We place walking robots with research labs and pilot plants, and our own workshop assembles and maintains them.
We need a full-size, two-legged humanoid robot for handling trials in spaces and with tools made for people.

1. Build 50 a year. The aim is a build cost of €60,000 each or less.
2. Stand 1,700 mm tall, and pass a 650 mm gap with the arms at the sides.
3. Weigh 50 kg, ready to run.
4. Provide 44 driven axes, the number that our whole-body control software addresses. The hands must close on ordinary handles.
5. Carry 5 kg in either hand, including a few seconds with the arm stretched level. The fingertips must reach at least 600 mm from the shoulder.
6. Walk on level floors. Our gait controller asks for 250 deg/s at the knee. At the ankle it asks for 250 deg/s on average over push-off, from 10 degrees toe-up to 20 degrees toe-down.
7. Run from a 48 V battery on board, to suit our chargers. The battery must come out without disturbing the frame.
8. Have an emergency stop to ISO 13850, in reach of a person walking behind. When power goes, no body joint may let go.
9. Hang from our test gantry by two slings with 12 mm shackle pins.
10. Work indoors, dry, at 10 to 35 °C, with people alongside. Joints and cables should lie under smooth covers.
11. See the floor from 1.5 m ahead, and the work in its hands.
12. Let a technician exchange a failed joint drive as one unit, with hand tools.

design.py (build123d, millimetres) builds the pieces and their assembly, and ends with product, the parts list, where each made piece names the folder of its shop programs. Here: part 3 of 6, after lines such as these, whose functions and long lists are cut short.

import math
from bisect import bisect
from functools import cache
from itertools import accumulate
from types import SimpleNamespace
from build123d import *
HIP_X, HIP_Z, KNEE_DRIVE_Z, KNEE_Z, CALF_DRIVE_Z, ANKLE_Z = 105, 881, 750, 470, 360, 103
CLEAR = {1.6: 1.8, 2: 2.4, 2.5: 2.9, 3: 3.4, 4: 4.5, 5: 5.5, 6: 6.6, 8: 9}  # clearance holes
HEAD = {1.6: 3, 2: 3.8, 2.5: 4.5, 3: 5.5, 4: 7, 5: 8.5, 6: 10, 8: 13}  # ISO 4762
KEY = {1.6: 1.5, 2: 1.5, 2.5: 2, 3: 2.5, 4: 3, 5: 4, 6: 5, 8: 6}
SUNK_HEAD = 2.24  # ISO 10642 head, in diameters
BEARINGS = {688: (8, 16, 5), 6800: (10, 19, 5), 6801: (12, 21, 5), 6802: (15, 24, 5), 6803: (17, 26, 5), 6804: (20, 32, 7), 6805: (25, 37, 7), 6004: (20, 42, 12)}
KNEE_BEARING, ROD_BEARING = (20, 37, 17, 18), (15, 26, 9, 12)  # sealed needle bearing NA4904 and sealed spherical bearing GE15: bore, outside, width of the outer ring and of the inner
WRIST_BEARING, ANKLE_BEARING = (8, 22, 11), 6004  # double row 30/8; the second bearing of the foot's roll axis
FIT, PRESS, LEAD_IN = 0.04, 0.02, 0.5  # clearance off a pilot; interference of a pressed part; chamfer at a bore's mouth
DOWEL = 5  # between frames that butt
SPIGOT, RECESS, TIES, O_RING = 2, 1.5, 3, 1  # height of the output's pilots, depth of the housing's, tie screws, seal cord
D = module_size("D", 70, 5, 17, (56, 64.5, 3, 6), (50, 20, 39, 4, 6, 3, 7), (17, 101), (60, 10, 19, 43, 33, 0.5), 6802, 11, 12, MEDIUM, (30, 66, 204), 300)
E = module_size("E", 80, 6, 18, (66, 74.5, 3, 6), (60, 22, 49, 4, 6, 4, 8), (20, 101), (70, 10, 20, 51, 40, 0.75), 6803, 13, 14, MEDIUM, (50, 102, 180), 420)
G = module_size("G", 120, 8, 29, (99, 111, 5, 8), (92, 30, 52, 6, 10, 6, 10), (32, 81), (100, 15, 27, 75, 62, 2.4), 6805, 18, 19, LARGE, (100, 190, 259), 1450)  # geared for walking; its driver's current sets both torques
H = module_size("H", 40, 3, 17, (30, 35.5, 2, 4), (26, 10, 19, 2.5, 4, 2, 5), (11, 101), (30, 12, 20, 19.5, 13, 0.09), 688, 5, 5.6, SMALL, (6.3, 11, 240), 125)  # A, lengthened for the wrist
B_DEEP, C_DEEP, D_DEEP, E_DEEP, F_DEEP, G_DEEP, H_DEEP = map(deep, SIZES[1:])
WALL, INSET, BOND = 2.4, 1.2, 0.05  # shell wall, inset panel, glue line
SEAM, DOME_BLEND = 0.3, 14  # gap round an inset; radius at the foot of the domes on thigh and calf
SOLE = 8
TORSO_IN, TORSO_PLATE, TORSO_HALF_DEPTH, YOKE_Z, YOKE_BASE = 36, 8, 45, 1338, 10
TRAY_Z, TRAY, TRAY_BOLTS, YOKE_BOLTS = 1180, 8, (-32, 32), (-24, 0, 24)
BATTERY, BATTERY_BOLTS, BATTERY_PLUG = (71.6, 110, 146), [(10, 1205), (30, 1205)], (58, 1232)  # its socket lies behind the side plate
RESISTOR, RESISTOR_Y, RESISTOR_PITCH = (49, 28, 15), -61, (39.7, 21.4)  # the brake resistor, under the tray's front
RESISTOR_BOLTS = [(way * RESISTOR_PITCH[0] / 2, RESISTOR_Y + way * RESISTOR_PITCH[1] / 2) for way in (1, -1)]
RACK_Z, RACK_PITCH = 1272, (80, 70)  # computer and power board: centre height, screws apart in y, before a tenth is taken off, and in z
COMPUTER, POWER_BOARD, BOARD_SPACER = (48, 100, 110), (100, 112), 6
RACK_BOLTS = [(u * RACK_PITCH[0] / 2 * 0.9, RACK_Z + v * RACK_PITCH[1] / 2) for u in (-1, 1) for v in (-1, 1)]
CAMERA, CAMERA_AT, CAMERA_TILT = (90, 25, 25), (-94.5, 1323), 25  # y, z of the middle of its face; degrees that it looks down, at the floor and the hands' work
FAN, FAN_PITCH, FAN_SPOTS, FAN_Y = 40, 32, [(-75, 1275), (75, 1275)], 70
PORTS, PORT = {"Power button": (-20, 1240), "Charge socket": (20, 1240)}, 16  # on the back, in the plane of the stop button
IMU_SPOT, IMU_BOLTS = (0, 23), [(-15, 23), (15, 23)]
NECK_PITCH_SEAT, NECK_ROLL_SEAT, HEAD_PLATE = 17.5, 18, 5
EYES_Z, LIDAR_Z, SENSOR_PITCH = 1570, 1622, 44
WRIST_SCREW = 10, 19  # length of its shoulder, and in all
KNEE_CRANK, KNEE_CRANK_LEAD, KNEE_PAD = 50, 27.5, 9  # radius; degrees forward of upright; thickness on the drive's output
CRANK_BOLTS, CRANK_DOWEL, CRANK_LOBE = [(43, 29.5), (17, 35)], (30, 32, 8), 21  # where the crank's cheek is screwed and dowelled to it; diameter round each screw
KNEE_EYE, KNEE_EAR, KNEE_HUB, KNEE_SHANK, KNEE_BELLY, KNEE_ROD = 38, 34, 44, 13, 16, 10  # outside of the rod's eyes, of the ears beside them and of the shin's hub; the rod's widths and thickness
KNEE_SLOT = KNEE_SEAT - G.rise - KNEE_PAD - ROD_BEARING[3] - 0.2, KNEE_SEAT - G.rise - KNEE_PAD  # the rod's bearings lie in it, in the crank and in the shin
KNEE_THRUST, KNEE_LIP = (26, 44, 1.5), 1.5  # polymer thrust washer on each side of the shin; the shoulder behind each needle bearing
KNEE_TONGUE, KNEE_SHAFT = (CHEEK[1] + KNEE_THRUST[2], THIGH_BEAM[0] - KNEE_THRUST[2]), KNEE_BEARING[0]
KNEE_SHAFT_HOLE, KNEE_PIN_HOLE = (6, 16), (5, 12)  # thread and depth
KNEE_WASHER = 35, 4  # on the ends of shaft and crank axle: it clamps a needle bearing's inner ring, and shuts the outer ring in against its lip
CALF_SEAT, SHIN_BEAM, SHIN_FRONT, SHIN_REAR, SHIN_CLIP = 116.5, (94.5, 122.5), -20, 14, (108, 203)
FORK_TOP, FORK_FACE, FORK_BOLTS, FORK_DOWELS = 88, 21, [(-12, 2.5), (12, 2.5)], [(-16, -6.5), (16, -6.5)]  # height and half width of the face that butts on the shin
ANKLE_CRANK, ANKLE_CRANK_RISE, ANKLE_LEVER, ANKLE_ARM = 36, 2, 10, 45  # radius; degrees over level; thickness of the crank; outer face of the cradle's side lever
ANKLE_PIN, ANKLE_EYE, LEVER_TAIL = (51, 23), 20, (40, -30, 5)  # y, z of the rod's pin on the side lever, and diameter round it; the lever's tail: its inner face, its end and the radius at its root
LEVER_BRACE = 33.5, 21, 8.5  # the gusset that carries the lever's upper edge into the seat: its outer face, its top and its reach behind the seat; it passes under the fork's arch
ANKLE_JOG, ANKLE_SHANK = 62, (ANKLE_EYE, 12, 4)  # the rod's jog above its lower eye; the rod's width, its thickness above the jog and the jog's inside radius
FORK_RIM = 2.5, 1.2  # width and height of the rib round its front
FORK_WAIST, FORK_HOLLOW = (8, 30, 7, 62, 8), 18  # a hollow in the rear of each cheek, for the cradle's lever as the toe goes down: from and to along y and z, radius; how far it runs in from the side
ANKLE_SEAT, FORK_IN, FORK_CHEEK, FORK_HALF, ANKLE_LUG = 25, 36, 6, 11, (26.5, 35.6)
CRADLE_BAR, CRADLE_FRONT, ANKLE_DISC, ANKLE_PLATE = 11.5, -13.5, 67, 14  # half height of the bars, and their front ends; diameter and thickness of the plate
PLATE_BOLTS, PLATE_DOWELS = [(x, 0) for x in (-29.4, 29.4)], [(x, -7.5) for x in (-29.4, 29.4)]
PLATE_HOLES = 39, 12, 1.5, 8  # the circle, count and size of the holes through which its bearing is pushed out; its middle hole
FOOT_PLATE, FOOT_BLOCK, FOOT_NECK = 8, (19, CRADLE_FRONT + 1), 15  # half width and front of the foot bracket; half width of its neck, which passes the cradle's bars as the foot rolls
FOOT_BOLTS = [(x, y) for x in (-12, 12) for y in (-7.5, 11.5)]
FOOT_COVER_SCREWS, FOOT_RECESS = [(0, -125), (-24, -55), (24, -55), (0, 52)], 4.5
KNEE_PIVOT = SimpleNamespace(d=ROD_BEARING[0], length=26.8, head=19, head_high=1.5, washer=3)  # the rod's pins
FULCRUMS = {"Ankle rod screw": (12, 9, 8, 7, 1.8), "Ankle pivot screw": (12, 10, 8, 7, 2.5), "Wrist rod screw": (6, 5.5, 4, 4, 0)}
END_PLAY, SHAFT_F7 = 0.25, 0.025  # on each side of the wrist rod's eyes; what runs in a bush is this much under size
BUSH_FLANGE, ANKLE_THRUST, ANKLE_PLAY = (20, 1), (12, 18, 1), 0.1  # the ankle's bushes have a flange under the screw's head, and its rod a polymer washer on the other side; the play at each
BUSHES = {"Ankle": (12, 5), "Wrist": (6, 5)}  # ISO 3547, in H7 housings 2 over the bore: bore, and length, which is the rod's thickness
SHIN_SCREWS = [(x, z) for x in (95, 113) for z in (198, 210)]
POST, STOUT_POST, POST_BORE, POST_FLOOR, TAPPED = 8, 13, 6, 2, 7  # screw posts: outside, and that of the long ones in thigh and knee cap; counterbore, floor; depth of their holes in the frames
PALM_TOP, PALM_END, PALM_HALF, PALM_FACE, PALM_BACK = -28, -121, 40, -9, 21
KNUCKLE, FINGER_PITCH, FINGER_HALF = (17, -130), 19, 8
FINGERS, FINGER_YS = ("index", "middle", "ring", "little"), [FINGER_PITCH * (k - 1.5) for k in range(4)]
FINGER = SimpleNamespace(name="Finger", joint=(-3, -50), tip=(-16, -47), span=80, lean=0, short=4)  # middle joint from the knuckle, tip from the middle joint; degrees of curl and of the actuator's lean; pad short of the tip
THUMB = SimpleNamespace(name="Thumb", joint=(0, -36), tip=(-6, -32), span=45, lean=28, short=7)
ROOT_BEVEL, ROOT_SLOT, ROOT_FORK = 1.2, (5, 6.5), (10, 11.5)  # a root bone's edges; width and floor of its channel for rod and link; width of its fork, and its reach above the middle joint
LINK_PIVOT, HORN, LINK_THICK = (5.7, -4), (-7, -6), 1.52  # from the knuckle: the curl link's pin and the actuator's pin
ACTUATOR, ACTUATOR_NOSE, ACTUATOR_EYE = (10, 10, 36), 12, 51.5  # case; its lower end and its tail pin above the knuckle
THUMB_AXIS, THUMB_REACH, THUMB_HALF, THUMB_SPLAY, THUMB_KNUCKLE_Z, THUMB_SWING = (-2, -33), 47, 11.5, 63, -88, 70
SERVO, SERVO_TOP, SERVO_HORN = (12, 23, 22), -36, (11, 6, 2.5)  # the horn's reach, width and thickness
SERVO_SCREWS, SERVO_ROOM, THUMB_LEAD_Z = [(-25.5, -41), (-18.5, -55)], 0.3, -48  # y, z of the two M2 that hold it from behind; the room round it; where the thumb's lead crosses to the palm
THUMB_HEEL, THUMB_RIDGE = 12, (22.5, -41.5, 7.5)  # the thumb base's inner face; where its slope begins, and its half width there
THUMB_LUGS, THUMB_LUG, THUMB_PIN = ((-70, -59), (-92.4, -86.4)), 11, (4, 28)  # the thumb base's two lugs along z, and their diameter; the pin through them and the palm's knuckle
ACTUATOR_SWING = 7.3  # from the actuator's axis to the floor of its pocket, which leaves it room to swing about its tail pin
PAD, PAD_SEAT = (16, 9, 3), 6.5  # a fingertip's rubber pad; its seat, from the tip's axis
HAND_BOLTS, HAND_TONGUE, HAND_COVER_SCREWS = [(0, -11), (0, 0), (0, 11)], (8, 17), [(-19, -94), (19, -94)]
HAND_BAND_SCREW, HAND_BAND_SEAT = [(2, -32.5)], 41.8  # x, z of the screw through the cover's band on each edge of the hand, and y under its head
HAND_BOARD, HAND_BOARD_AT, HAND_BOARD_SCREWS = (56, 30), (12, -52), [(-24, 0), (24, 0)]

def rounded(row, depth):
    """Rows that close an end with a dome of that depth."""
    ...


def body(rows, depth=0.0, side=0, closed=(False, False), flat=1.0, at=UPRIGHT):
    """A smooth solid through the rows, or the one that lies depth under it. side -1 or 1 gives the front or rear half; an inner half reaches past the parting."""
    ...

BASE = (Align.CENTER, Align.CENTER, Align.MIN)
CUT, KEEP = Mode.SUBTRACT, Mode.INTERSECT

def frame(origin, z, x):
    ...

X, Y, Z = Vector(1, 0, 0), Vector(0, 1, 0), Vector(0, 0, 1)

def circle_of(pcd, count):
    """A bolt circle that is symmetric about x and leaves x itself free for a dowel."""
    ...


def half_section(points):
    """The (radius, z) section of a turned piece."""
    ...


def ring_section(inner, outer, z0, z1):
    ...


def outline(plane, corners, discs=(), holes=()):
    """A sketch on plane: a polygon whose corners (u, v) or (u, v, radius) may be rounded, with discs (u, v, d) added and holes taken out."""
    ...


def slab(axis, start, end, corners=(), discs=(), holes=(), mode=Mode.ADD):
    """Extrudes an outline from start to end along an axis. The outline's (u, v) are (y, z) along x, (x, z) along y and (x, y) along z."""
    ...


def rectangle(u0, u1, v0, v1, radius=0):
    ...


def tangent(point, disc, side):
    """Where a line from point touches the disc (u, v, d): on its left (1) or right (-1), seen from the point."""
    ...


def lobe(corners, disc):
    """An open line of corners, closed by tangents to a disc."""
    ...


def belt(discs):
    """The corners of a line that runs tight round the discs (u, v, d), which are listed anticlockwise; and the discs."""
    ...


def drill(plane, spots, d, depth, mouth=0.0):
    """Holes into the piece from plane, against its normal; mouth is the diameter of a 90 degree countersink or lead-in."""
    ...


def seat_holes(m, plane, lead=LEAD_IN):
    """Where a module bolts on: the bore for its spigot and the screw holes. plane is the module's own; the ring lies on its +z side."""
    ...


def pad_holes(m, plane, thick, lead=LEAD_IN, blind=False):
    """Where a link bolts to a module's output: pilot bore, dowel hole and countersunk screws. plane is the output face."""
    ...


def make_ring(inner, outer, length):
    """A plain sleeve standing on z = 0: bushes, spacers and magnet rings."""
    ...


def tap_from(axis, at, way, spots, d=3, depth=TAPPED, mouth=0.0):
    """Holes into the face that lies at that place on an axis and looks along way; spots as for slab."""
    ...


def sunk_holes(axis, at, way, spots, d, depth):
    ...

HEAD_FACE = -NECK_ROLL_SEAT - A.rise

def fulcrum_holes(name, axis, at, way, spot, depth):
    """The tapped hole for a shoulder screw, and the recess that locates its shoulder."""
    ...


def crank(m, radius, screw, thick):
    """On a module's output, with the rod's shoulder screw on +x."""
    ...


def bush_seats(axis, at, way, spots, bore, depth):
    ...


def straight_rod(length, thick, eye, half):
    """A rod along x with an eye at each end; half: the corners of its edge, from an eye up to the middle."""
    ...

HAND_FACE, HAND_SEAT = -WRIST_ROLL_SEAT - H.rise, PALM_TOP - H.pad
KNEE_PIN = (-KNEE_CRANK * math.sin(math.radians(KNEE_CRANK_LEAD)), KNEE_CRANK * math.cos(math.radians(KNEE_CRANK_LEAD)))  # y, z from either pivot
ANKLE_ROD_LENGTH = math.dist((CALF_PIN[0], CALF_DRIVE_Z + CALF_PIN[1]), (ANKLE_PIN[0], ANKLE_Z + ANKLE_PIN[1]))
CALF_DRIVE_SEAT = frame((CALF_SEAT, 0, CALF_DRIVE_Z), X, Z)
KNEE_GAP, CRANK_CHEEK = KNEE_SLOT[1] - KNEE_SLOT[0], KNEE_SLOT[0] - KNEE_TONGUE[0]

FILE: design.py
CRANK_HIGH = KNEE_PAD + KNEE_GAP + CRANK_CHEEK


def crank_outline(hub):
    return belt([(0, 0, hub), (KNEE_CRANK, 0, KNEE_EAR), *discs(CRANK_BOLTS, CRANK_LOBE)])


def make_left_knee_crank():
    """The pin goes in from behind, and its head is shut in by the drive's output."""
    with BuildPart() as lever:
        slab("z", 0, KNEE_PAD, *crank_outline(G.out_pcd + 16))
        pad_holes(G, Plane.XY, KNEE_PAD, blind=True)
        tap_from("z", KNEE_PAD, 1, [(0, 0)], KNEE_SHAFT, KNEE_PAD, KNEE_SHAFT + 2 * LEAD_IN)
        tap_from("z", 0, -1, [(KNEE_CRANK, 0)], KNEE_PIVOT.d, KNEE_PAD)
        tap_from("z", 0, -1, [(KNEE_CRANK, 0)], KNEE_PIVOT.head + 0.5, KNEE_PIVOT.head_high)
        tap_from("z", KNEE_PAD, 1, CRANK_BOLTS, 8, KNEE_PAD)
        tap_from("z", KNEE_PAD, 1, [CRANK_DOWEL[:2]], CRANK_DOWEL[2] + 0.02, KNEE_PAD)
    return lever.part


def make_left_crank_cheek():
    """It puts the pin in double shear and carries the axle of the crank's second bearing. Its bridge stands on the side that the rod never crosses."""
    top = KNEE_PAD + KNEE_GAP
    with BuildPart() as cheek:
        slab("z", KNEE_PAD, top, *belt([(0, 0, KNEE_SHAFT + 7), *discs(CRANK_BOLTS, CRANK_LOBE)]), holes=[(KNEE_CRANK, 0, KNEE_EYE + 3)])
        slab("z", top, CRANK_HIGH, *crank_outline(KNEE_EAR))
        tap_from("z", CRANK_HIGH, 1, [(0, 0)], KNEE_SHAFT, CRANK_HIGH - KNEE_PAD, KNEE_SHAFT + 2 * LEAD_IN)
        tap_from("z", top, -1, [(KNEE_CRANK, 0)], KNEE_PIVOT.d, CRANK_CHEEK, KNEE_PIVOT.d + 2 * LEAD_IN)
        sunk_holes("z", CRANK_HIGH, 1, CRANK_BOLTS, 8, CRANK_HIGH - KNEE_PAD)
        tap_from("z", KNEE_PAD, -1, [CRANK_DOWEL[:2]], CRANK_DOWEL[2] - PRESS, 8)
    return cheek.part


KNEE_SPACERS = {"long": KNEE_GAP - 0.1, "short": KNEE_THRUST[2] + KNEE_LIP - (KNEE_BEARING[3] - KNEE_BEARING[2]) / 2}
AXLE_RING = CRANK_HIGH + KNEE_SPACERS["short"] + KNEE_BEARING[3]  # where the inner ring ends on the crank's axle


def crank_axle_profile():
    """Pressed into the crank's cheek up to its collar; its end centres the cheek on the crank."""
    slip, tight, collar = (KNEE_SHAFT - PRESS) / 2, (KNEE_SHAFT + 2 * PRESS) / 2, CRANK_HIGH + KNEE_SPACERS["short"]
    start, end = SPIGOT + 1, AXLE_RING - 0.3
    return [(0, start), (slip - 0.5, start), (slip, start + 0.8), (slip, KNEE_PAD + 0.5), (tight, KNEE_PAD + 1), (tight, CRANK_HIGH), (12.5, CRANK_HIGH), (12.5, collar), (slip, collar), (slip, end - 0.4), (slip - 0.4, end), (0, end)]


def make_crank_axle():
    with BuildPart() as axle:
        revolve(half_section(crank_axle_profile()), Axis.Z)
        drill(Plane.XY.offset(crank_axle_profile()[-1][1]), [(0, 0)], *KNEE_SHAFT_HOLE)
    return axle.part


def make_knee_rod():
    length, eye = KNEE_DRIVE_Z - KNEE_Z, (0, 0, KNEE_EYE)
    with BuildPart() as rod:
        straight_rod(length, KNEE_ROD, KNEE_EYE, [tangent((29, KNEE_SHANK / 2), eye, -1), (29, KNEE_SHANK / 2, 25), (60, KNEE_SHANK / 2, 100), (110, KNEE_BELLY / 2, 100)])
        tap_from("z", KNEE_ROD, 1, [(0, 0), (length, 0)], ROD_BEARING[1] - PRESS, KNEE_ROD, ROD_BEARING[1] + 0.6)
    return rod.part


EAR_PIN = KNEE_PIN[0], KNEE_Z + KNEE_PIN[1]


def make_left_shin_frame():
    """Its tongue lies between the thigh's two bearings, and is slotted for the rod's lower eye."""
    (a0, a1), (x0, x1), (front, rear), collar = KNEE_TONGUE, SHIN_BEAM, (-26, 10), CALF_SEAT - 8
    foot, beam_top, root, neck = ANKLE_Z + FORK_TOP, CALF_DRIVE_Z - E.d / 2 - 12, CALF_DRIVE_Z + E.d / 2 + 1, KNEE_Z - 38
    hub, ear, ring = (0, KNEE_Z, KNEE_HUB), (*EAR_PIN, KNEE_EAR), (0, CALF_DRIVE_Z, E.d + 10)
    with BuildPart() as shin:
        slab("x", a0, a1, *belt([hub, ear]))
        slab("x", a0, a1, [tangent((front, neck), ear, 1), (front, neck, 60), (front, root, 4), (rear, root, 4), (rear, neck, 30), tangent((rear, neck), hub, -1), hub[:2], EAR_PIN])
        slab("y", -KNEE_CRANK, KNEE_CRANK, [(KNEE_SLOT[0], KNEE_Z - 18, 5), (KNEE_SLOT[1], KNEE_Z - 18, 5), (KNEE_SLOT[1], KNEE_DRIVE_Z), (KNEE_SLOT[0], KNEE_DRIVE_Z)], mode=CUT)
        slab("x", collar, x1, *lobe([(rear, neck - 12, 10), (rear, neck - 6), (front, neck - 6), (front, neck - 12, 10)], ring))
        slab("x", collar, x1, *lobe([(SHIN_REAR, beam_top - 12, 10), (SHIN_REAR, beam_top - 20), (SHIN_FRONT, beam_top - 20), (SHIN_FRONT, beam_top - 12, 10)], ring))
        slab("x", x0, x1, rectangle(SHIN_FRONT, SHIN_REAR, foot, beam_top))
        slab("x", HIP_X - FORK_FACE, HIP_X + FORK_FACE, rectangle(SHIN_FRONT, SHIN_REAR, foot, foot + 24))
        slab("x", x0, x1 - 5, rectangle(SHIN_FRONT + 5, SHIN_REAR - 5, foot + 28, beam_top - 7, 8.5), mode=CUT)
        slab("x", a0, CALF_SEAT, discs=[(0, CALF_DRIVE_Z, E.d + 1)], mode=CUT)
        slab("x", a0, collar, rectangle(front + 5, rear - 5, root + 5, KNEE_Z - 25, 8.5), mode=CUT)
        seat_holes(E, CALF_DRIVE_SEAT)
        tap_from("x", a0, -1, [hub[:2]], KNEE_SHAFT, a1 - a0, KNEE_SHAFT + 2 * LEAD_IN)
        tap_from("x", a0, -1, [EAR_PIN], KNEE_PIVOT.d, a1 - a0)
        for face, way, depth in ((a0, -1, KNEE_PIVOT.head_high), (a1, 1, KNEE_PIVOT.washer)):
            tap_from("x", face, way, [EAR_PIN], KNEE_PIVOT.head + 0.5, depth)
        tap_from("z", foot, -1, [(HIP_X + x, y) for x, y in FORK_BOLTS], 8, 20)
        tap_from("z", foot, -1, [(HIP_X + x, y) for x, y in FORK_DOWELS], DOWEL + 0.02, 7)
        tap_from("y", SHIN_FRONT, -1, SHIN_SCREWS)
        tap_from("y", SHIN_REAR, 1, [SHIN_CLIP])
    return shin.part


KNEE_STACK = [face + way * (KNEE_SPACERS["short"] + KNEE_BEARING[3]) for face, way in zip(KNEE_TONGUE, (-1, 1))]  # the shaft's screw clamps inner rings, spacers and tongue between these


def knee_shaft_profile():
    """z = 0 lies on the inner bearing."""
    end, r = KNEE_STACK[1] - KNEE_STACK[0] - 0.3, (KNEE_SHAFT - PRESS) / 2
    return [(0, -6.5), (16, -6.5), (19, -3.5), (19, -0.3), (12.5, -0.3), (12.5, 0), (r, 0), (r, end - 0.8), (r - 0.5, end), (0, end)]


def make_knee_shaft():
    with BuildPart() as shaft:
        revolve(half_section(knee_shaft_profile()), Axis.Z)
        drill(Plane.XY.offset(knee_shaft_profile()[-1][1]), [(0, 0)], *KNEE_SHAFT_HOLE)
    return shaft.part


def spacer_profile(length):
    return [((KNEE_SHAFT + 0.1) / 2, 0), (12.8, 0), (12.8, length), ((KNEE_SHAFT + 0.1) / 2, length)]


def end_washer_profile(d, thick, screw):
    bore, head = CLEAR[screw] / 2, SUNK_HEAD * screw / 2
    return [(bore, 0), (d / 2, 0), (d / 2, thick - 0.5), (d / 2 - 0.5, thick), (head, thick), (bore, thick - head + bore)]


KNEE_WASHER_PROFILE, PIN_WASHER_PROFILE = end_washer_profile(*KNEE_WASHER, KNEE_SHAFT_HOLE[0]), end_washer_profile(KNEE_PIVOT.head, KNEE_PIVOT.washer, KNEE_PIN_HOLE[0])


def turned(profile):
    with BuildPart() as piece:
        revolve(half_section(profile), Axis.Z)
    return piece.part


def make_long_knee_spacer():
    return turned(spacer_profile(KNEE_SPACERS["long"]))


def make_short_knee_spacer():
    return turned(spacer_profile(KNEE_SPACERS["short"]))


def make_knee_washer():
    return turned(KNEE_WASHER_PROFILE)


def make_knee_pin_washer():
    return turned(PIN_WASHER_PROFILE)


def knee_pin_profile():
    """Ground to g6: it lies in the reamed holes of a clevis, and carries the inner ring of the rod's bearing."""
    r, length, head, high = (KNEE_PIVOT.d - 0.01) / 2, KNEE_PIVOT.length, KNEE_PIVOT.head / 2, KNEE_PIVOT.head_high
    return [(0, -length), (r - 0.3, -length), (r, 0.8 - length), (r, 0), (head, 0), (head, high - 0.3), (head - 0.3, high), (0, high)]


def make_knee_pin():
    with BuildPart() as pin:
        revolve(half_section(knee_pin_profile()), Axis.Z)
        tap_from("z", -KNEE_PIVOT.length, -1, [(0, 0)], *KNEE_PIN_HOLE)
    return pin.part


def make_ankle_crank():
    return crank(E, ANKLE_CRANK, "Ankle rod screw", ANKLE_LEVER)


ANKLE_ROD = [face + ANKLE_THRUST[2] + ANKLE_PLAY for face in (CALF_SEAT + E.rise + ANKLE_LEVER, HIP_X + ANKLE_ARM)]  # inner faces of its two eyes


def calf_angle(pitch):
    """How far the crank in the calf has turned when the ankle stands at that pitch."""
    pin = Vector(0, *ANKLE_PIN).rotate(Axis.X, -pitch) + Z * (ANKLE_Z - CALF_DRIVE_Z)
    opening = math.acos((ANKLE_CRANK ** 2 + pin.length ** 2 - ANKLE_ROD_LENGTH ** 2) / (2 * ANKLE_CRANK * pin.length))
    return round(ANKLE_CRANK_RISE - math.degrees(math.atan2(pin.Z, pin.Y) + opening), 1)


def make_ankle_rod():
    """x runs down from the crank; the jog brings it out of the calf to the ankle's outer side."""
    length, jog, (bore, thick), (width, shank, root) = ANKLE_ROD_LENGTH, ANKLE_ROD[1] - ANKLE_ROD[0], BUSHES["Ankle"], ANKLE_SHANK
    above, below = length - ANKLE_JOG - 6, length - ANKLE_JOG + 6
    with BuildPart() as rod:
        slab("y", -width / 2, width / 2, [(-width, 0), (72, 0, 40), (108, thick - shank, 40), (below, thick - shank, 6), (below, jog, root), (length + width, jog), (length + width, jog + thick),
                                          (above, jog + thick, 6), (above, thick, root), (-width, thick)])
        slab("z", thick - shank, jog + thick, rectangle(0, length, -width / 2, width / 2), [(0, 0, width), (length, 0, width)], mode=KEEP)
        bush_seats("z", thick, 1, [(0, 0)], bore, thick)
        bush_seats("z", jog + thick, 1, [(length, 0)], bore, thick)
    return rod.part


def make_ankle_fork():
    """About the ankle. The arch is higher behind its front lip, where the roll drive rises as the toe goes down."""
    out, half = FORK_IN + FORK_CHEEK, FORK_HALF
    rim = out - FORK_RIM[0]
    with BuildPart() as fork:
        slab("y", -half, half, [(-out, -22), (out, -22), (out, 46, 14), (FORK_FACE, 67, 8), (FORK_FACE, FORK_TOP), (-FORK_FACE, FORK_TOP), (-FORK_FACE, 67, 8), (-out, 46, 14)])
        for start, top, radius in ((-half, 47, 26), (-5, 62, 35)):
            slab("y", start, half, [(-FORK_IN, -30), (FORK_IN, -30), (FORK_IN, top, radius), (-FORK_IN, top, radius)], mode=CUT)
        slab("x", -out, out, [(-half, FORK_TOP), (-half, 0), (-3.6, -22, 4), (3.6, -22, 4), (half, 0), (half, FORK_TOP)], mode=Mode.INTERSECT)
        slab("y", -half, FORK_RIM[1] - half, [(-rim, 6, 3.3), (rim, 6, 3.3), (rim, 45, 11.5), (FORK_FACE - 1, 64.5, 5), (1 - FORK_FACE, 64.5, 5), (-rim, 45, 11.5)], mode=CUT)
        for side in (1, -1):
            slab("x", *sorted((side * (out - FORK_HOLLOW), side * out)), rectangle(*FORK_WAIST), mode=CUT)
            bush_seats("x", side * out, side, [(0, 0)], BUSHES["Ankle"][0], FORK_CHEEK)
        tap_from("z", FORK_TOP, 1, FORK_BOLTS, CLEAR[8], FORK_TOP - 40)
        tap_from("z", 40, -1, FORK_BOLTS, HEAD[8] + 0.5, FORK_TOP - 49)
        tap_from("z", FORK_TOP, 1, FORK_DOWELS, DOWEL - PRESS, 6.5)
    return fork.part


ANKLE_ROLL_SEAT = frame((0, ANKLE_SEAT, 0), -Y, X)


def make_left_ankle_cradle():
    """About the ankle: the roll drive's seat, two bars that carry the pitch pivots and the front disc, and the long side lever that the rod works."""
    front, (inner, lug), out, bar, ring = ANKLE_SEAT - D_DEEP.plate, ANKLE_LUG, ANKLE_ARM, CRADLE_BAR, (0, 0, D_DEEP.ring)
    (tail, low, root), top, back = LEVER_TAIL, bar + 1, ANKLE_SEAT + 12  # a gusset runs back beside the drive
    notch = tail - root, -math.sqrt((D_DEEP.ring / 2 + root) ** 2 - (tail - root) ** 2)
    (u, v), (cheek, high, reach) = tangent((lug, bar + 2), ring, -1), LEVER_BRACE
    edge, saddle = tangent((ANKLE_SEAT, top), (*ANKLE_PIN, ANKLE_EYE), 1), (lug - root, high + root - 1, 2 * root)
    with BuildPart() as cradle:
        slab("y", front, ANKLE_SEAT, [(-u, v), (-lug, bar + 2), (-lug, -bar - 2), (-u, -v), (0, 0), notch, (lug, notch[1]), (lug, high), (cheek, high), tangent((cheek, high), ring, -1)], [ring])
        slab("y", front, ANKLE_SEAT, rectangle(-lug, lug, -D.d, D.d), mode=KEEP)
        slab("y", ANKLE_SEAT, ANKLE_SEAT + reach, rectangle(inner, lug, 0, high), holes=[(0, 0, 2 * lug), saddle])
        slab("x", cheek, lug, [(front, top), (ANKLE_SEAT, top, 8), edge, (front, edge[1])], mode=CUT)
        for side in (1, -1):
            slab("x", *sorted((side * inner, side * lug)), rectangle(CRADLE_FRONT, front, -bar, bar))
        slab("x", lug, out, *lobe([(ANKLE_SEAT, top), (front, top - D_DEEP.plate, 4), (front, low, 3), (back, low, 12)], (*ANKLE_PIN, ANKLE_EYE)))
        slab("y", ANKLE_SEAT, back, rectangle(inner, lug, notch[1] + 2, 0), holes=[(0, 0, 2 * lug)])
        slab("y", front, FAR, rectangle(lug - 0.3, tail, 2 * low, notch[1]), [(*notch, 2 * root)], mode=CUT)
        for side in (1, -1):
            fulcrum_holes("Ankle pivot screw", "x", side * lug, side, (0, 0), lug - inner)
        fulcrum_holes("Ankle rod screw", "x", out, 1, ANKLE_PIN, out - lug)
        seat_holes(D_DEEP, ANKLE_ROLL_SEAT)
        tap_from("y", CRADLE_FRONT, -1, PLATE_BOLTS, 3, 7.5)
        tap_from("y", CRADLE_FRONT, -1, PLATE_DOWELS, 3 - PRESS, 6)
    return cradle.part


def make_ankle_plate():
    """The round disc on the front of the ankle."""
    (_, race, width), (pcd, count, hole, middle), front = BEARINGS[ANKLE_BEARING], PLATE_HOLES, CRADLE_FRONT - ANKLE_PLATE
    with BuildPart() as plate:
        slab("y", front, CRADLE_FRONT, discs=[(0, 0, ANKLE_DISC)])
        tap_from("y", CRADLE_FRONT, 1, [(0, 0)], race - PRESS, width, race + 2 * LEAD_IN)
        tap_from("y", CRADLE_FRONT, 1, [(0, 0)], race - 8, width + 0.6)
        tap_from("y", front, -1, [(0, 0)], middle, ANKLE_PLATE - width)
        tap_from("y", front, -1, circle_of(pcd, count), hole, ANKLE_PLATE - width)
        sunk_holes("y", front, -1, PLATE_BOLTS, 3, ANKLE_PLATE)
        tap_from("y", CRADLE_FRONT, 1, PLATE_DOWELS, 3.02, 7)
    return plate.part


FOOT_FACE = ANKLE_SEAT - D.rise
FOOT_PAD = FOOT_FACE - FOOT_BLOCK[1]


def ankle_stub_profile():
    """z = 0 lies on the foot bracket, into which it is pressed; the second bearing's inner ring floats on it."""
    (bore, _, width), hole, deep = BEARINGS[ANKLE_BEARING], 7, 18
    slip, tight, end = (bore - 0.01) / 2, (D.pilot + 2 * PRESS) / 2, width + 1
    return [(hole, -deep), (tight - 0.4, -deep), (tight, 0.8 - deep), (tight, 0), (12.5, 0), (12.5, 1), (slip, 1), (slip, end - 0.5), (slip - 0.5, end), (hole, end)]


def make_ankle_stub():
    return turned(ankle_stub_profile())


def make_foot_bracket():
    """About the leg's centre, from the floor. It is as deep as the cradle allows all the way down, since it carries the foot's whole pitch moment."""
    (half, front), low, top, neck = FOOT_BLOCK, SOLE + FOOT_PLATE, ANKLE_Z - 28, FOOT_NECK
    side = [(neck, top, 8), (half, top - 12, 20), (half, low)]
    with BuildPart() as bracket:
        slab("y", front, FOOT_FACE, *lobe([*side, *[(-x, *rest) for x, *rest in side[::-1]]], (0, ANKLE_Z, D.out + 1)))
        slab("y", front, FOOT_FACE, rectangle(-12, 12, low + 18, ANKLE_Z - 36, 8), mode=CUT)
        pad_holes(D, frame((0, FOOT_FACE, ANKLE_Z), -Y, Z), FOOT_PAD)
        tap_from("y", front, -1, [(0, ANKLE_Z)], D.pilot, 1, D.pilot + 2 * LEAD_IN)
        tap_from("z", low, -1, FOOT_BOLTS, 5, 14)
    return bracket.part


def foot_outline(inside):
    return [(-38 + inside, -163 + inside, 33 - inside), (38 - inside, -163 + inside, 33 - inside), (39 - inside, -80), (35 - inside, 73 - inside, 30 - inside), (-35 + inside, 73 - inside, 30 - inside), (-39 + inside, -80)]


def make_foot_plate():
    top = SOLE + FOOT_PLATE
    with BuildPart() as plate:
        slab("z", SOLE, top, foot_outline(2))
        for pocket in (rectangle(-28, -7, -140, -68, 7), rectangle(7, 28, -140, -68, 7), rectangle(-25, 25, 20, 42, 7)):
            slab("z", SOLE + 3, top, pocket, mode=CUT)
        sunk_holes("z", SOLE, -1, FOOT_BOLTS, 5, FOOT_PLATE)
        tap_from("z", SOLE, -1, FOOT_COVER_SCREWS, CLEAR[3], FOOT_PLATE)
        tap_from("z", SOLE, -1, FOOT_COVER_SCREWS, POST_BORE + 0.5, FOOT_RECESS)
    return plate.part


def make_sole():
    with BuildPart() as sole:
        slab("z", 0, SOLE, foot_outline(-1), holes=discs(FOOT_BOLTS, SUNK_HEAD * 5 + 0.8) + discs(FOOT_COVER_SCREWS, POST_BORE + 0.5))  # the foot comes apart with its sole on
    return sole.part


# ---------------------------------------------------------------- bought units and boards
def make_tapping_screw(d, length):
    with BuildPart() as screw:
        revolve(half_section([(0, -length), (0.1 * d, -length), (d / 2, 0.8 * d - length), (d / 2, 0), (0.95 * d, 0), (0.95 * d, 0.48 * d), (0.62 * d, 0.83 * d), (0, 0.83 * d)]), Axis.Z)
        for turn in (0, 90):
            with Locations(Pos(0, 0, 0.83 * d) * Rot(0, 0, turn)):
                Box(d, 0.22 * d, 0.8 * d, mode=CUT)
    return screw.part


def make_wrist_screw():
    """A shoulder screw. Its shoulder is 1 shorter than the wrist's bearing is wide, so that the head clamps the inner ring to the yoke."""
    with BuildPart() as screw:
        revolve(half_section([(0, -WRIST_SCREW[1]), (3, -WRIST_SCREW[1]), (3, -WRIST_SCREW[0]), (4, -WRIST_SCREW[0]), (4, 0), (6, 0), (6, 4), (0, 4)]), Axis.Z)
        with BuildSketch(Plane.XY.offset(4)):
            RegularPolygon(2, 6, major_radius=False)
        extrude(amount=-3, mode=CUT)
    return screw.part


def fulcrum_head(name):
    return max(1.5 * FULCRUMS[name][0], 10), FULCRUMS[name][0] / 6 + 1


def make_fulcrum(name):
    """z = 0 is the end of its shoulder, which bottoms on the lever and so sets the end play."""
    (d, length, thread, threaded, _), (head, high) = FULCRUMS[name], fulcrum_head(name)
    r, top = (d - SHAFT_F7) / 2, length + high
    with BuildPart() as screw:
        revolve(half_section([(0, -threaded), (0.4 * thread, -threaded), (thread / 2, 0.1 * thread - threaded), (thread / 2, 0), (r, 0), (r, length), (head / 2, length), (head / 2, top - 0.4), (head / 2 - 0.4, top), (0, top)]), Axis.Z)
        with BuildSketch(Plane.XY.offset(top)):
            RegularPolygon(KEY[thread] / 2, 6, major_radius=False)
        extrude(amount=-0.5 * thread, mode=CUT)
    return screw.part


def make_needle_bearing_outer_ring():
    """With its needles and both seals; z = 0 is its middle."""
    _, outside, width, _ = KNEE_BEARING
    return turned(rectangle(12.55, outside / 2, -width / 2, width / 2))


def make_needle_bearing_inner_ring():
    bore, _, _, width = KNEE_BEARING
    return turned(rectangle(bore / 2, 12.5, -width / 2, width / 2))


def ball_ring(bore, outside, width, mode, ball):
    with BuildPart() as ring:
        revolve(ring_section(bore, outside, -width / 2, width / 2), Axis.Z)
        Sphere(ball / 2, mode=mode)
    return ring.part


def make_rod_bearing_outer_ring():
    """With both seals; z = 0 is its middle."""
    return ball_ring(*ROD_BEARING[:3], CUT, 22.08)


def make_rod_bearing_inner_ring():
    return ball_ring(*ROD_BEARING[:2], ROD_BEARING[3], KEEP, 22)


def make_thrust_washer(bore, outside, thick):
    return make_ring(bore + 0.1, outside, thick - 0.05)


def make_flanged_bush(bore, length):
    """ISO 3547; its flange is at the top."""
    r, (flange, thick) = bore / 2, BUSH_FLANGE
    return turned([(r + 0.01, 0), (r + 1, 0), (r + 1, length - thick), (flange / 2, length - thick), (flange / 2, length), (r + 0.01, length)])


CLIP_REACH, CLIP_WALL, TIE = 8, 0.8, (3.6, 1.2, 59.5)  # from the cable clip's screw to its cable, and its band; the cable tie's width and thickness, and its place behind the ankle


def make_cable_clip():
    """z = 0 lies on the frame, and the cable runs along y."""
    axis = (CLIP_REACH, BUS / 2 + CLIP_WALL)
    with BuildPart() as clip:
        slab("y", -4, 4, rectangle(-4, CLIP_REACH, 0, 2 * CLIP_WALL), [(*axis, BUS + 2 * CLIP_WALL)], [(*axis, BUS)])
        tap_from("z", 2 * CLIP_WALL, 1, [(0, 0)], CLEAR[3], 2 * CLIP_WALL)
    return clip.part


def make_cable_tie():
    """Drawn tight round the ankle roll drive and its cable."""
    (width, thick, _), round_both = TIE, lambda more: belt([(0, 0, D.d + more), (-(D.d + BUS) / 2, 0, BUS + more)])
    with BuildPart() as tie:
        slab("z", 0, width, *round_both(2 * thick))
        with PolarLocations(D.d / 2 + 2, 1, 160):
            Box(4.4, 6, width, align=BASE)
        slab("z", 0, width, *round_both(0), mode=CUT)
    return tie.part


def make_battery():
    width, depth, height = BATTERY
    with BuildPart() as pack:
        slab("z", TRAY_Z + TRAY, TRAY_Z + TRAY + height, rectangle(-width / 2, width / 2, 1 - TORSO_HALF_DEPTH, 1 - TORSO_HALF_DEPTH + depth, 5))
        for side in (1, -1):
            tap_from("x", side * width / 2, side, BATTERY_BOLTS, 4, 8)
        y, z = BATTERY_PLUG
        slab("x", -width / 2, 2 - width / 2, rectangle(y - 4.1, y + 4.1, z - 8, z + 8, 2), mode=CUT)  # XT60 socket
    return pack.part


def make_brake_resistor():
    """Wire-wound, in a ribbed aluminium case with two feet; a terminal stands out at each end."""
    length, width, height = RESISTOR
    with BuildPart() as resistor:
        slab("z", TRAY_Z - height, TRAY_Z, rectangle(-length / 2, length / 2, RESISTOR_Y - 7.1, RESISTOR_Y + 7.1))
        slab("z", TRAY_Z - 2.5, TRAY_Z, rectangle(-length / 2, length / 2, RESISTOR_Y - width / 2, RESISTOR_Y + width / 2), holes=discs(RESISTOR_BOLTS, 3.2))
        slab("x", -length / 2 - 10, length / 2 + 10, discs=[(RESISTOR_Y, TRAY_Z - height / 2, 2.5)])
    return resistor.part


def make_computer():
    x0, front, (thick, depth, height) = TORSO_IN + TORSO_PLATE, 1 - TORSO_HALF_DEPTH, COMPUTER
    with BuildPart() as case:
        slab("x", x0, x0 + thick, rectangle(front, front + depth, RACK_Z - height / 2, RACK_Z + height / 2, 6))
        for k in range(-5, 6):  # cooling fins
            slab("x", x0 + thick - 18, x0 + thick, rectangle(front, front + depth, RACK_Z + 8 * k - 2.5, RACK_Z + 8 * k + 2.5), mode=CUT)
        tap_from("x", x0, -1, RACK_BOLTS, 3, 6)
    return case.part


def camera(front, back, z, width, height, bolts, lenses):
    with BuildPart() as case:
        slab("y", front, back, rectangle(-width / 2, width / 2, z - height / 2, z + height / 2, 0.4 * min(height, 25)))
        tap_from("y", front, -1, [(x, z) for x, _ in lenses[:1]], lenses[0][1], 1)
        tap_from("y", front, -1, [(x, z) for x, _ in lenses[1:]], lenses[-1][1], 1)
        tap_from("y", back, 1, [(-bolts / 2, z), (bolts / 2, z)], 3, 6)
    return case.part


def make_depth_camera():
    return camera(0, CAMERA[1], 0, CAMERA[0], CAMERA[2], 45, [(33, 7), (-32, 9), (18, 9)])


def make_stereo_camera():
    return camera(HEAD_FACE - HEAD_PLATE - 34, HEAD_FACE - HEAD_PLATE, EYES_Z, 84, 26, SENSOR_PITCH, [(-30, 14), (30, 14)])


def make_lidar():
    return camera(HEAD_FACE - HEAD_PLATE - 42, HEAD_FACE - HEAD_PLATE, LIDAR_Z, 66, 46, SENSOR_PITCH, [(-13, 22), (13, 22)])


def make_inertial_sensor():
    low = YOKE_Z + YOKE_BASE
    with BuildPart() as case:
        slab("z", low, low + 3, rectangle(-19, 19, IMU_SPOT[1] - 10, IMU_SPOT[1] + 10, 3), holes=[(*spot, CLEAR[3]) for spot in IMU_BOLTS])
        slab("z", low, low + 9, rectangle(-11, 11, IMU_SPOT[1] - 10, IMU_SPOT[1] + 10, 1))
    return case.part


def fan_spots():
    return [(u * FAN_PITCH / 2, v * FAN_PITCH / 2) for u in (-1, 1) for v in (-1, 1)]


def make_fan():
    with BuildPart() as fan:
        slab("z", 0, 10, rectangle(-FAN / 2, FAN / 2, -FAN / 2, FAN / 2, 3), holes=[(0, 0, 37.4), *[(u, v, 3.5) for u, v in fan_spots()]])
        Cylinder(10.5, 9, align=BASE)
        with Locations((0, 0, 1)), PolarLocations(14.5, 3):
            Box(10, 2, 2)
        with Locations((0, 0, 5.8)), PolarLocations(13.6, 7):
            Box(8, 7, 0.8, rotation=(35, 0, 0))
    return fan.part

def make_stop_button_body():
    """z = 0 lies on the panel."""
    return turned([(0, -47), (10.9, -47), (10.9, -13), (11, -13), (11, 0), (14.75, 0), (14.75, 11), (7, 11), (7, 20), (0, 20)])


def make_stop_button_head():
    return turned([(0, 20), (20, 20), (20, 32), (16, 37), (0, 39)])


def make_stop_button_nut():
    return make_ring(22, 29, 6)


def make_power_button():
    return turned([(0, -20), (6.5, -20), (6.5, -11), (PORT / 2, -11), (PORT / 2, 0), (9, 0), (9, 1), (7, 1.8), (6, 1.8), (6, 1.2), (0, 1.2)])


def make_charge_socket():
    return turned([(0, -15), (5, -15), (5, -11), (PORT / 2, -11), (PORT / 2, 0), (9.5, 0), (9.5, 2), (PORT / 2, 2), (PORT / 2, 6), (6.5, 6), (6.5, -4), (0, -4)])


def make_port_nut():
    with BuildPart() as nut:
        with BuildSketch():
            RegularPolygon(9.5, 6, major_radius=False)
            Circle(PORT / 2, mode=CUT)
        extrude(amount=3)
    return nut.part


def make_board_spacer():
    return make_ring(3.2, 6, BOARD_SPACER)


def make_bore_plug():
    return turned([(0, -6), (D.tube / 2 - 0.5, -6), (D.tube / 2 - 0.5, 0), (D.tube / 2 + 2, 0), (D.tube / 2 + 2, 1.2), (0, 1.6)])


def make_insert_m3():
    return turned([(1.5, -6), (2, -6), (2, 0), (1.5, 0)])


def make_power_board():
    with BuildPart() as board:
        slab("z", 0, 1.6, rectangle(-POWER_BOARD[0] / 2, POWER_BOARD[0] / 2, -POWER_BOARD[1] / 2, POWER_BOARD[1] / 2, 3), holes=[(y, z - RACK_Z, 3.2) for y, z in RACK_BOLTS])
    return board.part


def make_hand_board():
    with BuildPart() as board:
        slab("z", 0, 1.6, rectangle(-HAND_BOARD[0] / 2, HAND_BOARD[0] / 2, -HAND_BOARD[1] / 2, HAND_BOARD[1] / 2, 2), holes=[(u, v, 2.4) for u, v in HAND_BOARD_SCREWS])
    return board.part


# ---------------------------------------------------------------- hand; a finger's pieces are drawn about its knuckle and curl toward -x
def shifted(a, b, way=1):
    return a[0] + way * b[0], a[1] + way * b[1]


def curl_pin(digit):
    """Where the link pulls on the tip."""
    return shifted(digit.joint, (-LINK_PIVOT[0], LINK_PIVOT[1]))


def actuator_plane(digit):
    """A finger's actuator stands upright; the thumb's leans toward the palm, about the knuckle."""
    return frame((0, 0, 0), Z.rotate(Axis.Y, -digit.lean), X.rotate(Axis.Y, -digit.lean))


def leant(digit, x, z):
    """Where a place on the actuator lies, from the knuckle."""
    spot = actuator_plane(digit).from_local_coords((x, 0, z))
    return spot.X, spot.Z


def stroke(digit):
    """The actuator's travel for the digit's whole span."""
    horn = Vector(HORN[0], 0, HORN[1]).rotate(Axis.Y, digit.span)
    return round(ACTUATOR_EYE - HORN[1] - math.dist((HORN[0], ACTUATOR_EYE), (horn.X, horn.Z)), 1)


def tip_plane(digit):
    """At the middle joint: x runs to the tip, and y toward what the digit grips."""
    return Plane((digit.joint[0], 0, digit.joint[1]), x_dir=Vector(digit.tip[0], 0, digit.tip[1]).normalized(), z_dir=Y)


def pad_plane(digit):
    """The middle of the pad's seat."""
    along = tip_plane(digit)
    return frame(along.from_local_coords((math.hypot(*digit.tip) - digit.short - PAD[0] / 2, PAD_SEAT, 0)), along.y_dir, along.x_dir)


def make_fingertip_pad():
    length, width, thick = PAD
    with BuildPart() as pad:
        slab("z", 0, thick, rectangle(-length / 2, length / 2, -width / 2, width / 2, 3))
    return pad.part


def root_bone(digit):
    """A milled channel; all three of its pins turn in it."""
    (x, z), half, (slot, floor), (fork, reach) = digit.joint, FINGER_HALF, ROOT_SLOT, ROOT_FORK
    with BuildPart() as bone:
        slab("y", -half, half, [(0, 4), (-9.5, -1.5, 3), (-11, -10, 3), (x - 7.5, z + 14, 3), tangent((x - 7.5, z + 14), (x, z, 13), -1), (x, z), (x + 6.5, z), (x + 11, z + 9, 9), (11.5, -11, 3), (2.6, -7, 2.1), (3.4, -2)], [(0, 0, 8.4), (x, z, 13)])
        chamfer(faces().filter_by(Axis.Y).edges(), ROOT_BEVEL)
        slab("y", -slot / 2, slot / 2, rectangle(-FAR, floor, z, 10), mode=CUT)
        slab("x", -FAR, FAR, rectangle(-fork / 2, fork / 2, z - 12, z + reach, 3.2), mode=CUT)
        slab("y", -half, half, discs=[(0, 0, 3.1), (*leant(digit, *HORN), 2.1), (x, z, 2.7)], mode=CUT)
    return bone.part


def tip_bone(digit):
    (x, z), pin, length = digit.joint, curl_pin(digit), math.hypot(*digit.tip)
    blunt = [(0.5 * length, -9.5, 9.5, -8, 8, 2.6, 0), *rounded((length, -8, 8, -7, 7, 2.4, 0), -9)[::-1]]
    pointed = [(share * length, back, front, -half, half, 2.8, 0) for share, back, front, half in ((0.45, -8.5, 9, 8), (0.75, -4.5, 8.5, 6), (0.93, -0.5, 6.8, 3.6), (1, 2, 5, 1.5))]
    with BuildPart() as bone:
        add(body([(8.5, -8.5, 8.5, -8, 8, 3, 0), *(pointed if digit is THUMB else blunt)], at=tip_plane(digit)))
        extrude(outline(pad_plane(digit), rectangle(-PAD[0] / 2 - SEAM, PAD[0], -PAD[1], PAD[1])), 2 * PAD[2], mode=CUT)
        slab("y", -4.7, 4.7, [(x - 4, z + 3), (pin[0] - 2.6, pin[1]), (pin[0] - 2, z - 12), (x + 2, z - 13), (x + 5, z)], [(x, z, 10), (*pin, 5.2)])
        slab("y", -1, 1, [(x - 15, z + 8), (x + 8, z + 8), (x + 8, z), (x - 1, z - 8), (x - 15, z - 8)], mode=CUT)
        slab("y", -FINGER_HALF, FINGER_HALF, discs=[(x, z, 2.5), (*pin, 2)], mode=CUT)
    return bone.part


def curl_link(digit):
    length = math.dist(LINK_PIVOT, curl_pin(digit))
    with BuildPart() as link:
        slab("z", 0, LINK_THICK, rectangle(0, length, -1.5, 1.5), [(0, 0, 5), (length, 0, 5)], [(0, 0, 2.2), (length, 0, 2.2)])
    return link.part


def make_finger_root():
    return root_bone(FINGER)


def make_finger_tip():
    return tip_bone(FINGER)


def make_finger_link():
    return curl_link(FINGER)


def make_thumb_root():
    return root_bone(THUMB)


def make_thumb_tip():
    return tip_bone(THUMB)


def make_thumb_link():
    return curl_link(THUMB)


def make_finger_actuator_case():
    x, (width, depth, length) = HORN[0], ACTUATOR
    with BuildPart() as case:
        slab("z", ACTUATOR_NOSE, ACTUATOR_NOSE + length, rectangle(x - width / 2, x + width / 2, -depth / 2, depth / 2, 1.5))
        slab("y", -2, 2, rectangle(x - 2.5, x + 2.5, ACTUATOR_NOSE + length, ACTUATOR_EYE), [(x, ACTUATOR_EYE, 5)], [(x, ACTUATOR_EYE, 2.05)])
        slab("z", ACTUATOR_NOSE, ACTUATOR_NOSE + 22, discs=[(x, 0, 3.05)], mode=CUT)
    return case.part


def make_finger_actuator_rod():
    with BuildPart() as rod:
        slab("z", HORN[1] + 1.5, ACTUATOR_NOSE + 9, discs=[(HORN[0], 0, 3)])
        slab("y", -1.6, 1.6, discs=[(*HORN, 4.6)], holes=[(*HORN, 1.98)])
    return rod.part


def servo_box(play=0.0):
    x, y = THUMB_AXIS
    return rectangle(x - SERVO[0] / 2 - play, x + SERVO[0] / 2 + play, y - 5.5 - play, y - 5.5 + SERVO[1] + play)


SERVO_FACE, SERVO_BACK = SERVO_TOP - SERVO[2], THUMB_AXIS[0] + SERVO[0] / 2


def make_left_thumb_servo_case():
    with BuildPart() as case:
        slab("z", SERVO_FACE, SERVO_TOP, servo_box())
        slab("z", SERVO_FACE, SERVO_FACE + 4, discs=[(*THUMB_AXIS, 5.05)], mode=CUT)
        tap_from("x", SERVO_BACK, 1, SERVO_SCREWS, 2, 4)
    return case.part


def horn_outline(play=0.0):
    reach, width, _ = SERVO_HORN
    return rectangle(-width / 2 - play, reach + play, -width / 2 - play, width / 2 + play, width / 2 - 0.1)


HORN_SEAT = THUMB_LUGS[0][1] - SERVO_HORN[2] - 0.5


def make_thumb_servo_output():
    """The splined shaft with its steel horn."""
    with BuildPart() as shaft:
        slab("z", HORN_SEAT + 0.2, SERVO_FACE + 3.9, discs=[(0, 0, 5)])
        slab("z", HORN_SEAT + 0.2, HORN_SEAT + 0.2 + SERVO_HORN[2], horn_outline())
    return shaft.part


def knuckle_pins(digit, x, z, tight=0):
    """The knuckle pin, the curl link's pin and the actuator's tail pin, with the holes that grip them."""
    return [(x, z, 3 - tight), (x + LINK_PIVOT[0], z + LINK_PIVOT[1], 2 - tight), (*shifted((x, z), leant(digit, HORN[0], ACTUATOR_EYE)), 2 - tight)]


def actuator_pocket(x, z, over):
    """Its section, for a knuckle at x, z; over: how far it runs past the tail pin."""
    case, top = x + HORN[0], z + ACTUATOR_EYE + over
    return [(case - ACTUATOR_SWING, z), (case - ACTUATOR_SWING, z + ACTUATOR_NOSE), (case - 5.15, top), (x + 12, top), (x + 12, z)]


def make_thumb_base():
    """A closed wedge over the thumb's actuator, about the swing axis: x points out to the knuckle. Two lugs turn on a pin in the palm and take the grip's load; the servo's horn lies in a pocket and only turns them."""
    x, z, case, (low, top), half, (ridge, high, narrow) = THUMB_REACH, THUMB_KNUCKLE_Z, HORN[0], (THUMB_LUGS[1][0], THUMB_LUGS[0][1]), THUMB_LUG / 2, THUMB_RIDGE
    pins, along, shoulder = knuckle_pins(THUMB, x, z), lambda *corners: [shifted((x, z), leant(THUMB, *corner)) for corner in corners], ACTUATOR_NOSE + ACTUATOR[2] + 0.3
    with BuildPart() as base:
        slab("y", -THUMB_HALF, THUMB_HALF, [(THUMB_HEEL, low, 3), (THUMB_HEEL, high, 2), (ridge, high, 5), (x + 10, z + 6, 8), (x + 10, z - 8, 4), (x - 5, z - 6, 4), (x - 12, low, 4)])
        slab("x", 0, FAR, [(way * y, v) for way in (1, -1) for y, v in ((THUMB_HALF, z - 10), (THUMB_HALF, z + 12), (narrow, high))[::way]], mode=KEEP)
        slab("z", low, top, rectangle(half + 1.5, 16, -half, half))
        for lug in THUMB_LUGS:
            slab("z", *lug, rectangle(0, 16, -half, half), [(0, 0, THUMB_LUG)])
        slab("y", -FINGER_HALF - 0.3, FINGER_HALF + 0.3, along((-24, -30), (-24, ACTUATOR_NOSE), (2, ACTUATOR_NOSE), (6.5, 3), (6.5, -3), (20, -3), (20, -30)), mode=CUT)
        slab("y", -5.2, 5.2, along((case - ACTUATOR_SWING, 0), (case - ACTUATOR_SWING, ACTUATOR_NOSE), (case - 5.3, shoulder), (case - 3, ACTUATOR_EYE), (case + 3, ACTUATOR_EYE), (case + 5.3, shoulder), (case + 5.3, 0)),
             [(*pins[-1][:2], 6)], mode=CUT)
        slab("y", -5.2, 5.2, rectangle(THUMB_HEEL - 1, THUMB_HEEL + 5, THUMB_LEAD_Z - 3, THUMB_LEAD_Z + 1.5), mode=CUT)  # for the actuator's lead
        slab("y", -THUMB_HALF, THUMB_HALF, discs=pins, mode=CUT)
        slab("z", HORN_SEAT, top, horn_outline(0.1), mode=CUT)
        slab("z", low, HORN_SEAT - 1, discs=[(0, 0, THUMB_PIN[0] + 0.2)], mode=CUT)
    return base.part


def make_left_palm():
    (x, z), (board_x, board_z), (swing_x, swing_y), (upper, lower) = KNUCKLE, HAND_BOARD_AT, THUMB_AXIS, THUMB_LUGS
    with BuildPart() as palm:
        slab("y", -PALM_HALF, PALM_HALF, [(PALM_FACE, PALM_TOP, 2), (PALM_BACK, PALM_TOP - 3, 3), (PALM_BACK, PALM_END + 3), (x + 9.5, z, 3), (x + 9, z - 8, 3), (x - 3, z - 6, 3), (x - 9, z + 2), (0, z - 3, 5),
                                          (PALM_FACE + 2, z + 14, 12), (PALM_FACE, -75, 60)])
        for side in (1, -1):  # bevels under the cover
            for low, run in ((PALM_END - 3, 6), (PALM_TOP - 9, 13)):
                slab("z", low, PALM_TOP, [(PALM_BACK - run, side * PALM_HALF), (PALM_BACK, side * (PALM_HALF - 6)), (x + 12, side * (PALM_HALF - 6)), (x + 12, side * PALM_HALF)], mode=CUT)
        slab("z", HAND_SEAT, PALM_TOP, rectangle(-HAND_TONGUE[0] - 0.2, HAND_TONGUE[0] + 0.2, HAND_FACE - H.pad - 0.2, HAND_TONGUE[1] + 0.2), mode=CUT)
        tap_from("z", HAND_SEAT, 1, HAND_BOLTS, 4, 7)
        for y in FINGER_YS:
            slab("y", y - FINGER_HALF - 0.3, y + FINGER_HALF + 0.3, rectangle(PALM_FACE - 1, x + 12, z - 10, z + ACTUATOR_NOSE), mode=CUT)
            slab("y", y - 5.15, y + 5.15, actuator_pocket(x, z, 14), mode=CUT)
        slab("x", board_x - 3, PALM_BACK + 1, rectangle(-HAND_BOARD[0] / 2 - 1, HAND_BOARD[0] / 2 + 1, board_z - HAND_BOARD[1] / 2 - 1, board_z + HAND_BOARD[1] / 2 + 1, 2), mode=CUT)
        slab("x", board_x - 3, board_x, discs=[(y, board_z, 5) for y, _ in HAND_BOARD_SCREWS])
        tap_from("x", board_x, 1, [(y, board_z) for y, _ in HAND_BOARD_SCREWS], 1.7, 6)
        tap_from("x", PALM_BACK, 1, HAND_COVER_SCREWS, 1.7, 7)
        for side in (1, -1):
            tap_from("y", side * PALM_HALF, side, HAND_BAND_SCREW, 1.7, 5.2)
        slab("z", board_z, PALM_TOP, discs=[(14, -24, 6)], mode=CUT)  # the cable's way in
        slab("x", THUMB_AXIS[0], board_x, discs=[(-20, -47, 5)], mode=CUT)  # for the servo's lead
        slab("z", THUMB_LEAD_Z - 1.5, THUMB_LEAD_Z + 1.5, [(6.5, -PALM_HALF - 1), (10, -PALM_HALF - 1), (17.5, -28), (14, -28)], mode=CUT)  # and for the thumb's
        servo = servo_box(SERVO_ROOM)
        slab("z", SERVO_FACE - SERVO_ROOM, SERVO_TOP + SERVO_ROOM, rectangle(PALM_FACE - 1, SERVO_BACK, -PALM_HALF - 1, servo[2][1]), mode=CUT)
        sunk_holes("x", board_x - 3, 1, SERVO_SCREWS, 2, board_x - 3 - SERVO_BACK)
        slab("z", lower[0] - 0.3, SERVO_FACE - 0.05, rectangle(PALM_FACE - 1, swing_x + THUMB_LUG / 2 + 0.3, -PALM_HALF - 1, swing_y + 9), mode=CUT)
        slab("z", lower[1] + 0.2, upper[0] - 0.2, rectangle(swing_x - 3, swing_x + THUMB_LUG / 2 + 0.4, swing_y - 2, swing_y + 10), [(*THUMB_AXIS, THUMB_LUG)])  # the knuckle that the thumb swings on
        slab("z", lower[0] - 0.3, lower[1] + 0.2, rectangle(swing_x, swing_x + 8, FINGER_YS[0] - 5.15, swing_y + 9), mode=CUT)  # the lower lug's room opens into the actuator's
        slab("z", lower[1], upper[0], discs=[(*THUMB_AXIS, THUMB_PIN[0])], mode=CUT)
        slab("z", z - 10, lower[0], discs=[(*THUMB_AXIS, THUMB_PIN[0] + 1)], mode=CUT)  # the pin's way in
        slab("y", -PALM_HALF, PALM_HALF, discs=knuckle_pins(FINGER, x, z, 0.05), mode=CUT)
    return palm.part


# ---------------------------------------------------------------- shells
FAR = 260  # past every shell
PILOT, TAPPING, JOIN_SPIGOT = {2.2: 1.7, 2.9: 2.3}, (2.9, 9.5), (6, 1.2)  # pilot holes; the screw that joins two halves; the spigot that lines them up
JOIN_PLAY, MID_PLAY, LONG_PLAY, WIDE_POST = 0.3, 0.8, 1.2, 10  # round spigot and screw in the arms' shells, in those of head, pelvis and shin, and in those of torso and thigh: posts that stand further apart scatter more, and are wider


def discs(spots, d):
    return [(u, v, d) for u, v in spots]


def posts(axis, face, way, spots, d=POST):
    """Leaves screw posts standing in a room, from a frame's face to the wall."""
    slab(axis, face, way * FAR, discs=discs(spots, d), mode=CUT)


def post_holes(axis, face, way, spots, d=3):
    slab(axis, face, way * FAR, discs=discs(spots, d + 0.4), mode=CUT)
    slab(axis, face + way * POST_FLOOR, way * FAR, discs=discs(spots, POST_BORE), mode=CUT)


def join_holes(parting, side, spots, way=1, play=JOIN_PLAY):
    """One shell's posts enter the other's with a spigot, and a tapping screw draws each pair together. way: 1 if the screws go in from behind, -1 from the front."""
    d, high = JOIN_SPIGOT
    if side == way:
        slab("y", parting - way * high, parting, discs=discs(spots, d))
        slab("y", parting - way * high, parting + way * POST_FLOOR, discs=discs(spots, TAPPING[0] + play), mode=CUT)
        slab("y", parting + way * POST_FLOOR, way * FAR, discs=discs(spots, POST_BORE + play - JOIN_PLAY), mode=CUT)
    else:
        slab("y", parting - way * (high + 0.1), parting, discs=discs(spots, d + play), mode=CUT)
        slab("y", parting - way * TAPPING[1], parting, discs=discs(spots, PILOT[TAPPING[0]]), mode=CUT)


def rebate(rows, side, line, end=1, depth=INSET, **form):
    """What a shell gives up for an inset panel."""
    with BuildPart() as recess:
        slab("y", -FAR, end, line)
        add(body(rows, depth + BOND, side, **form), mode=CUT)
    return recess.part
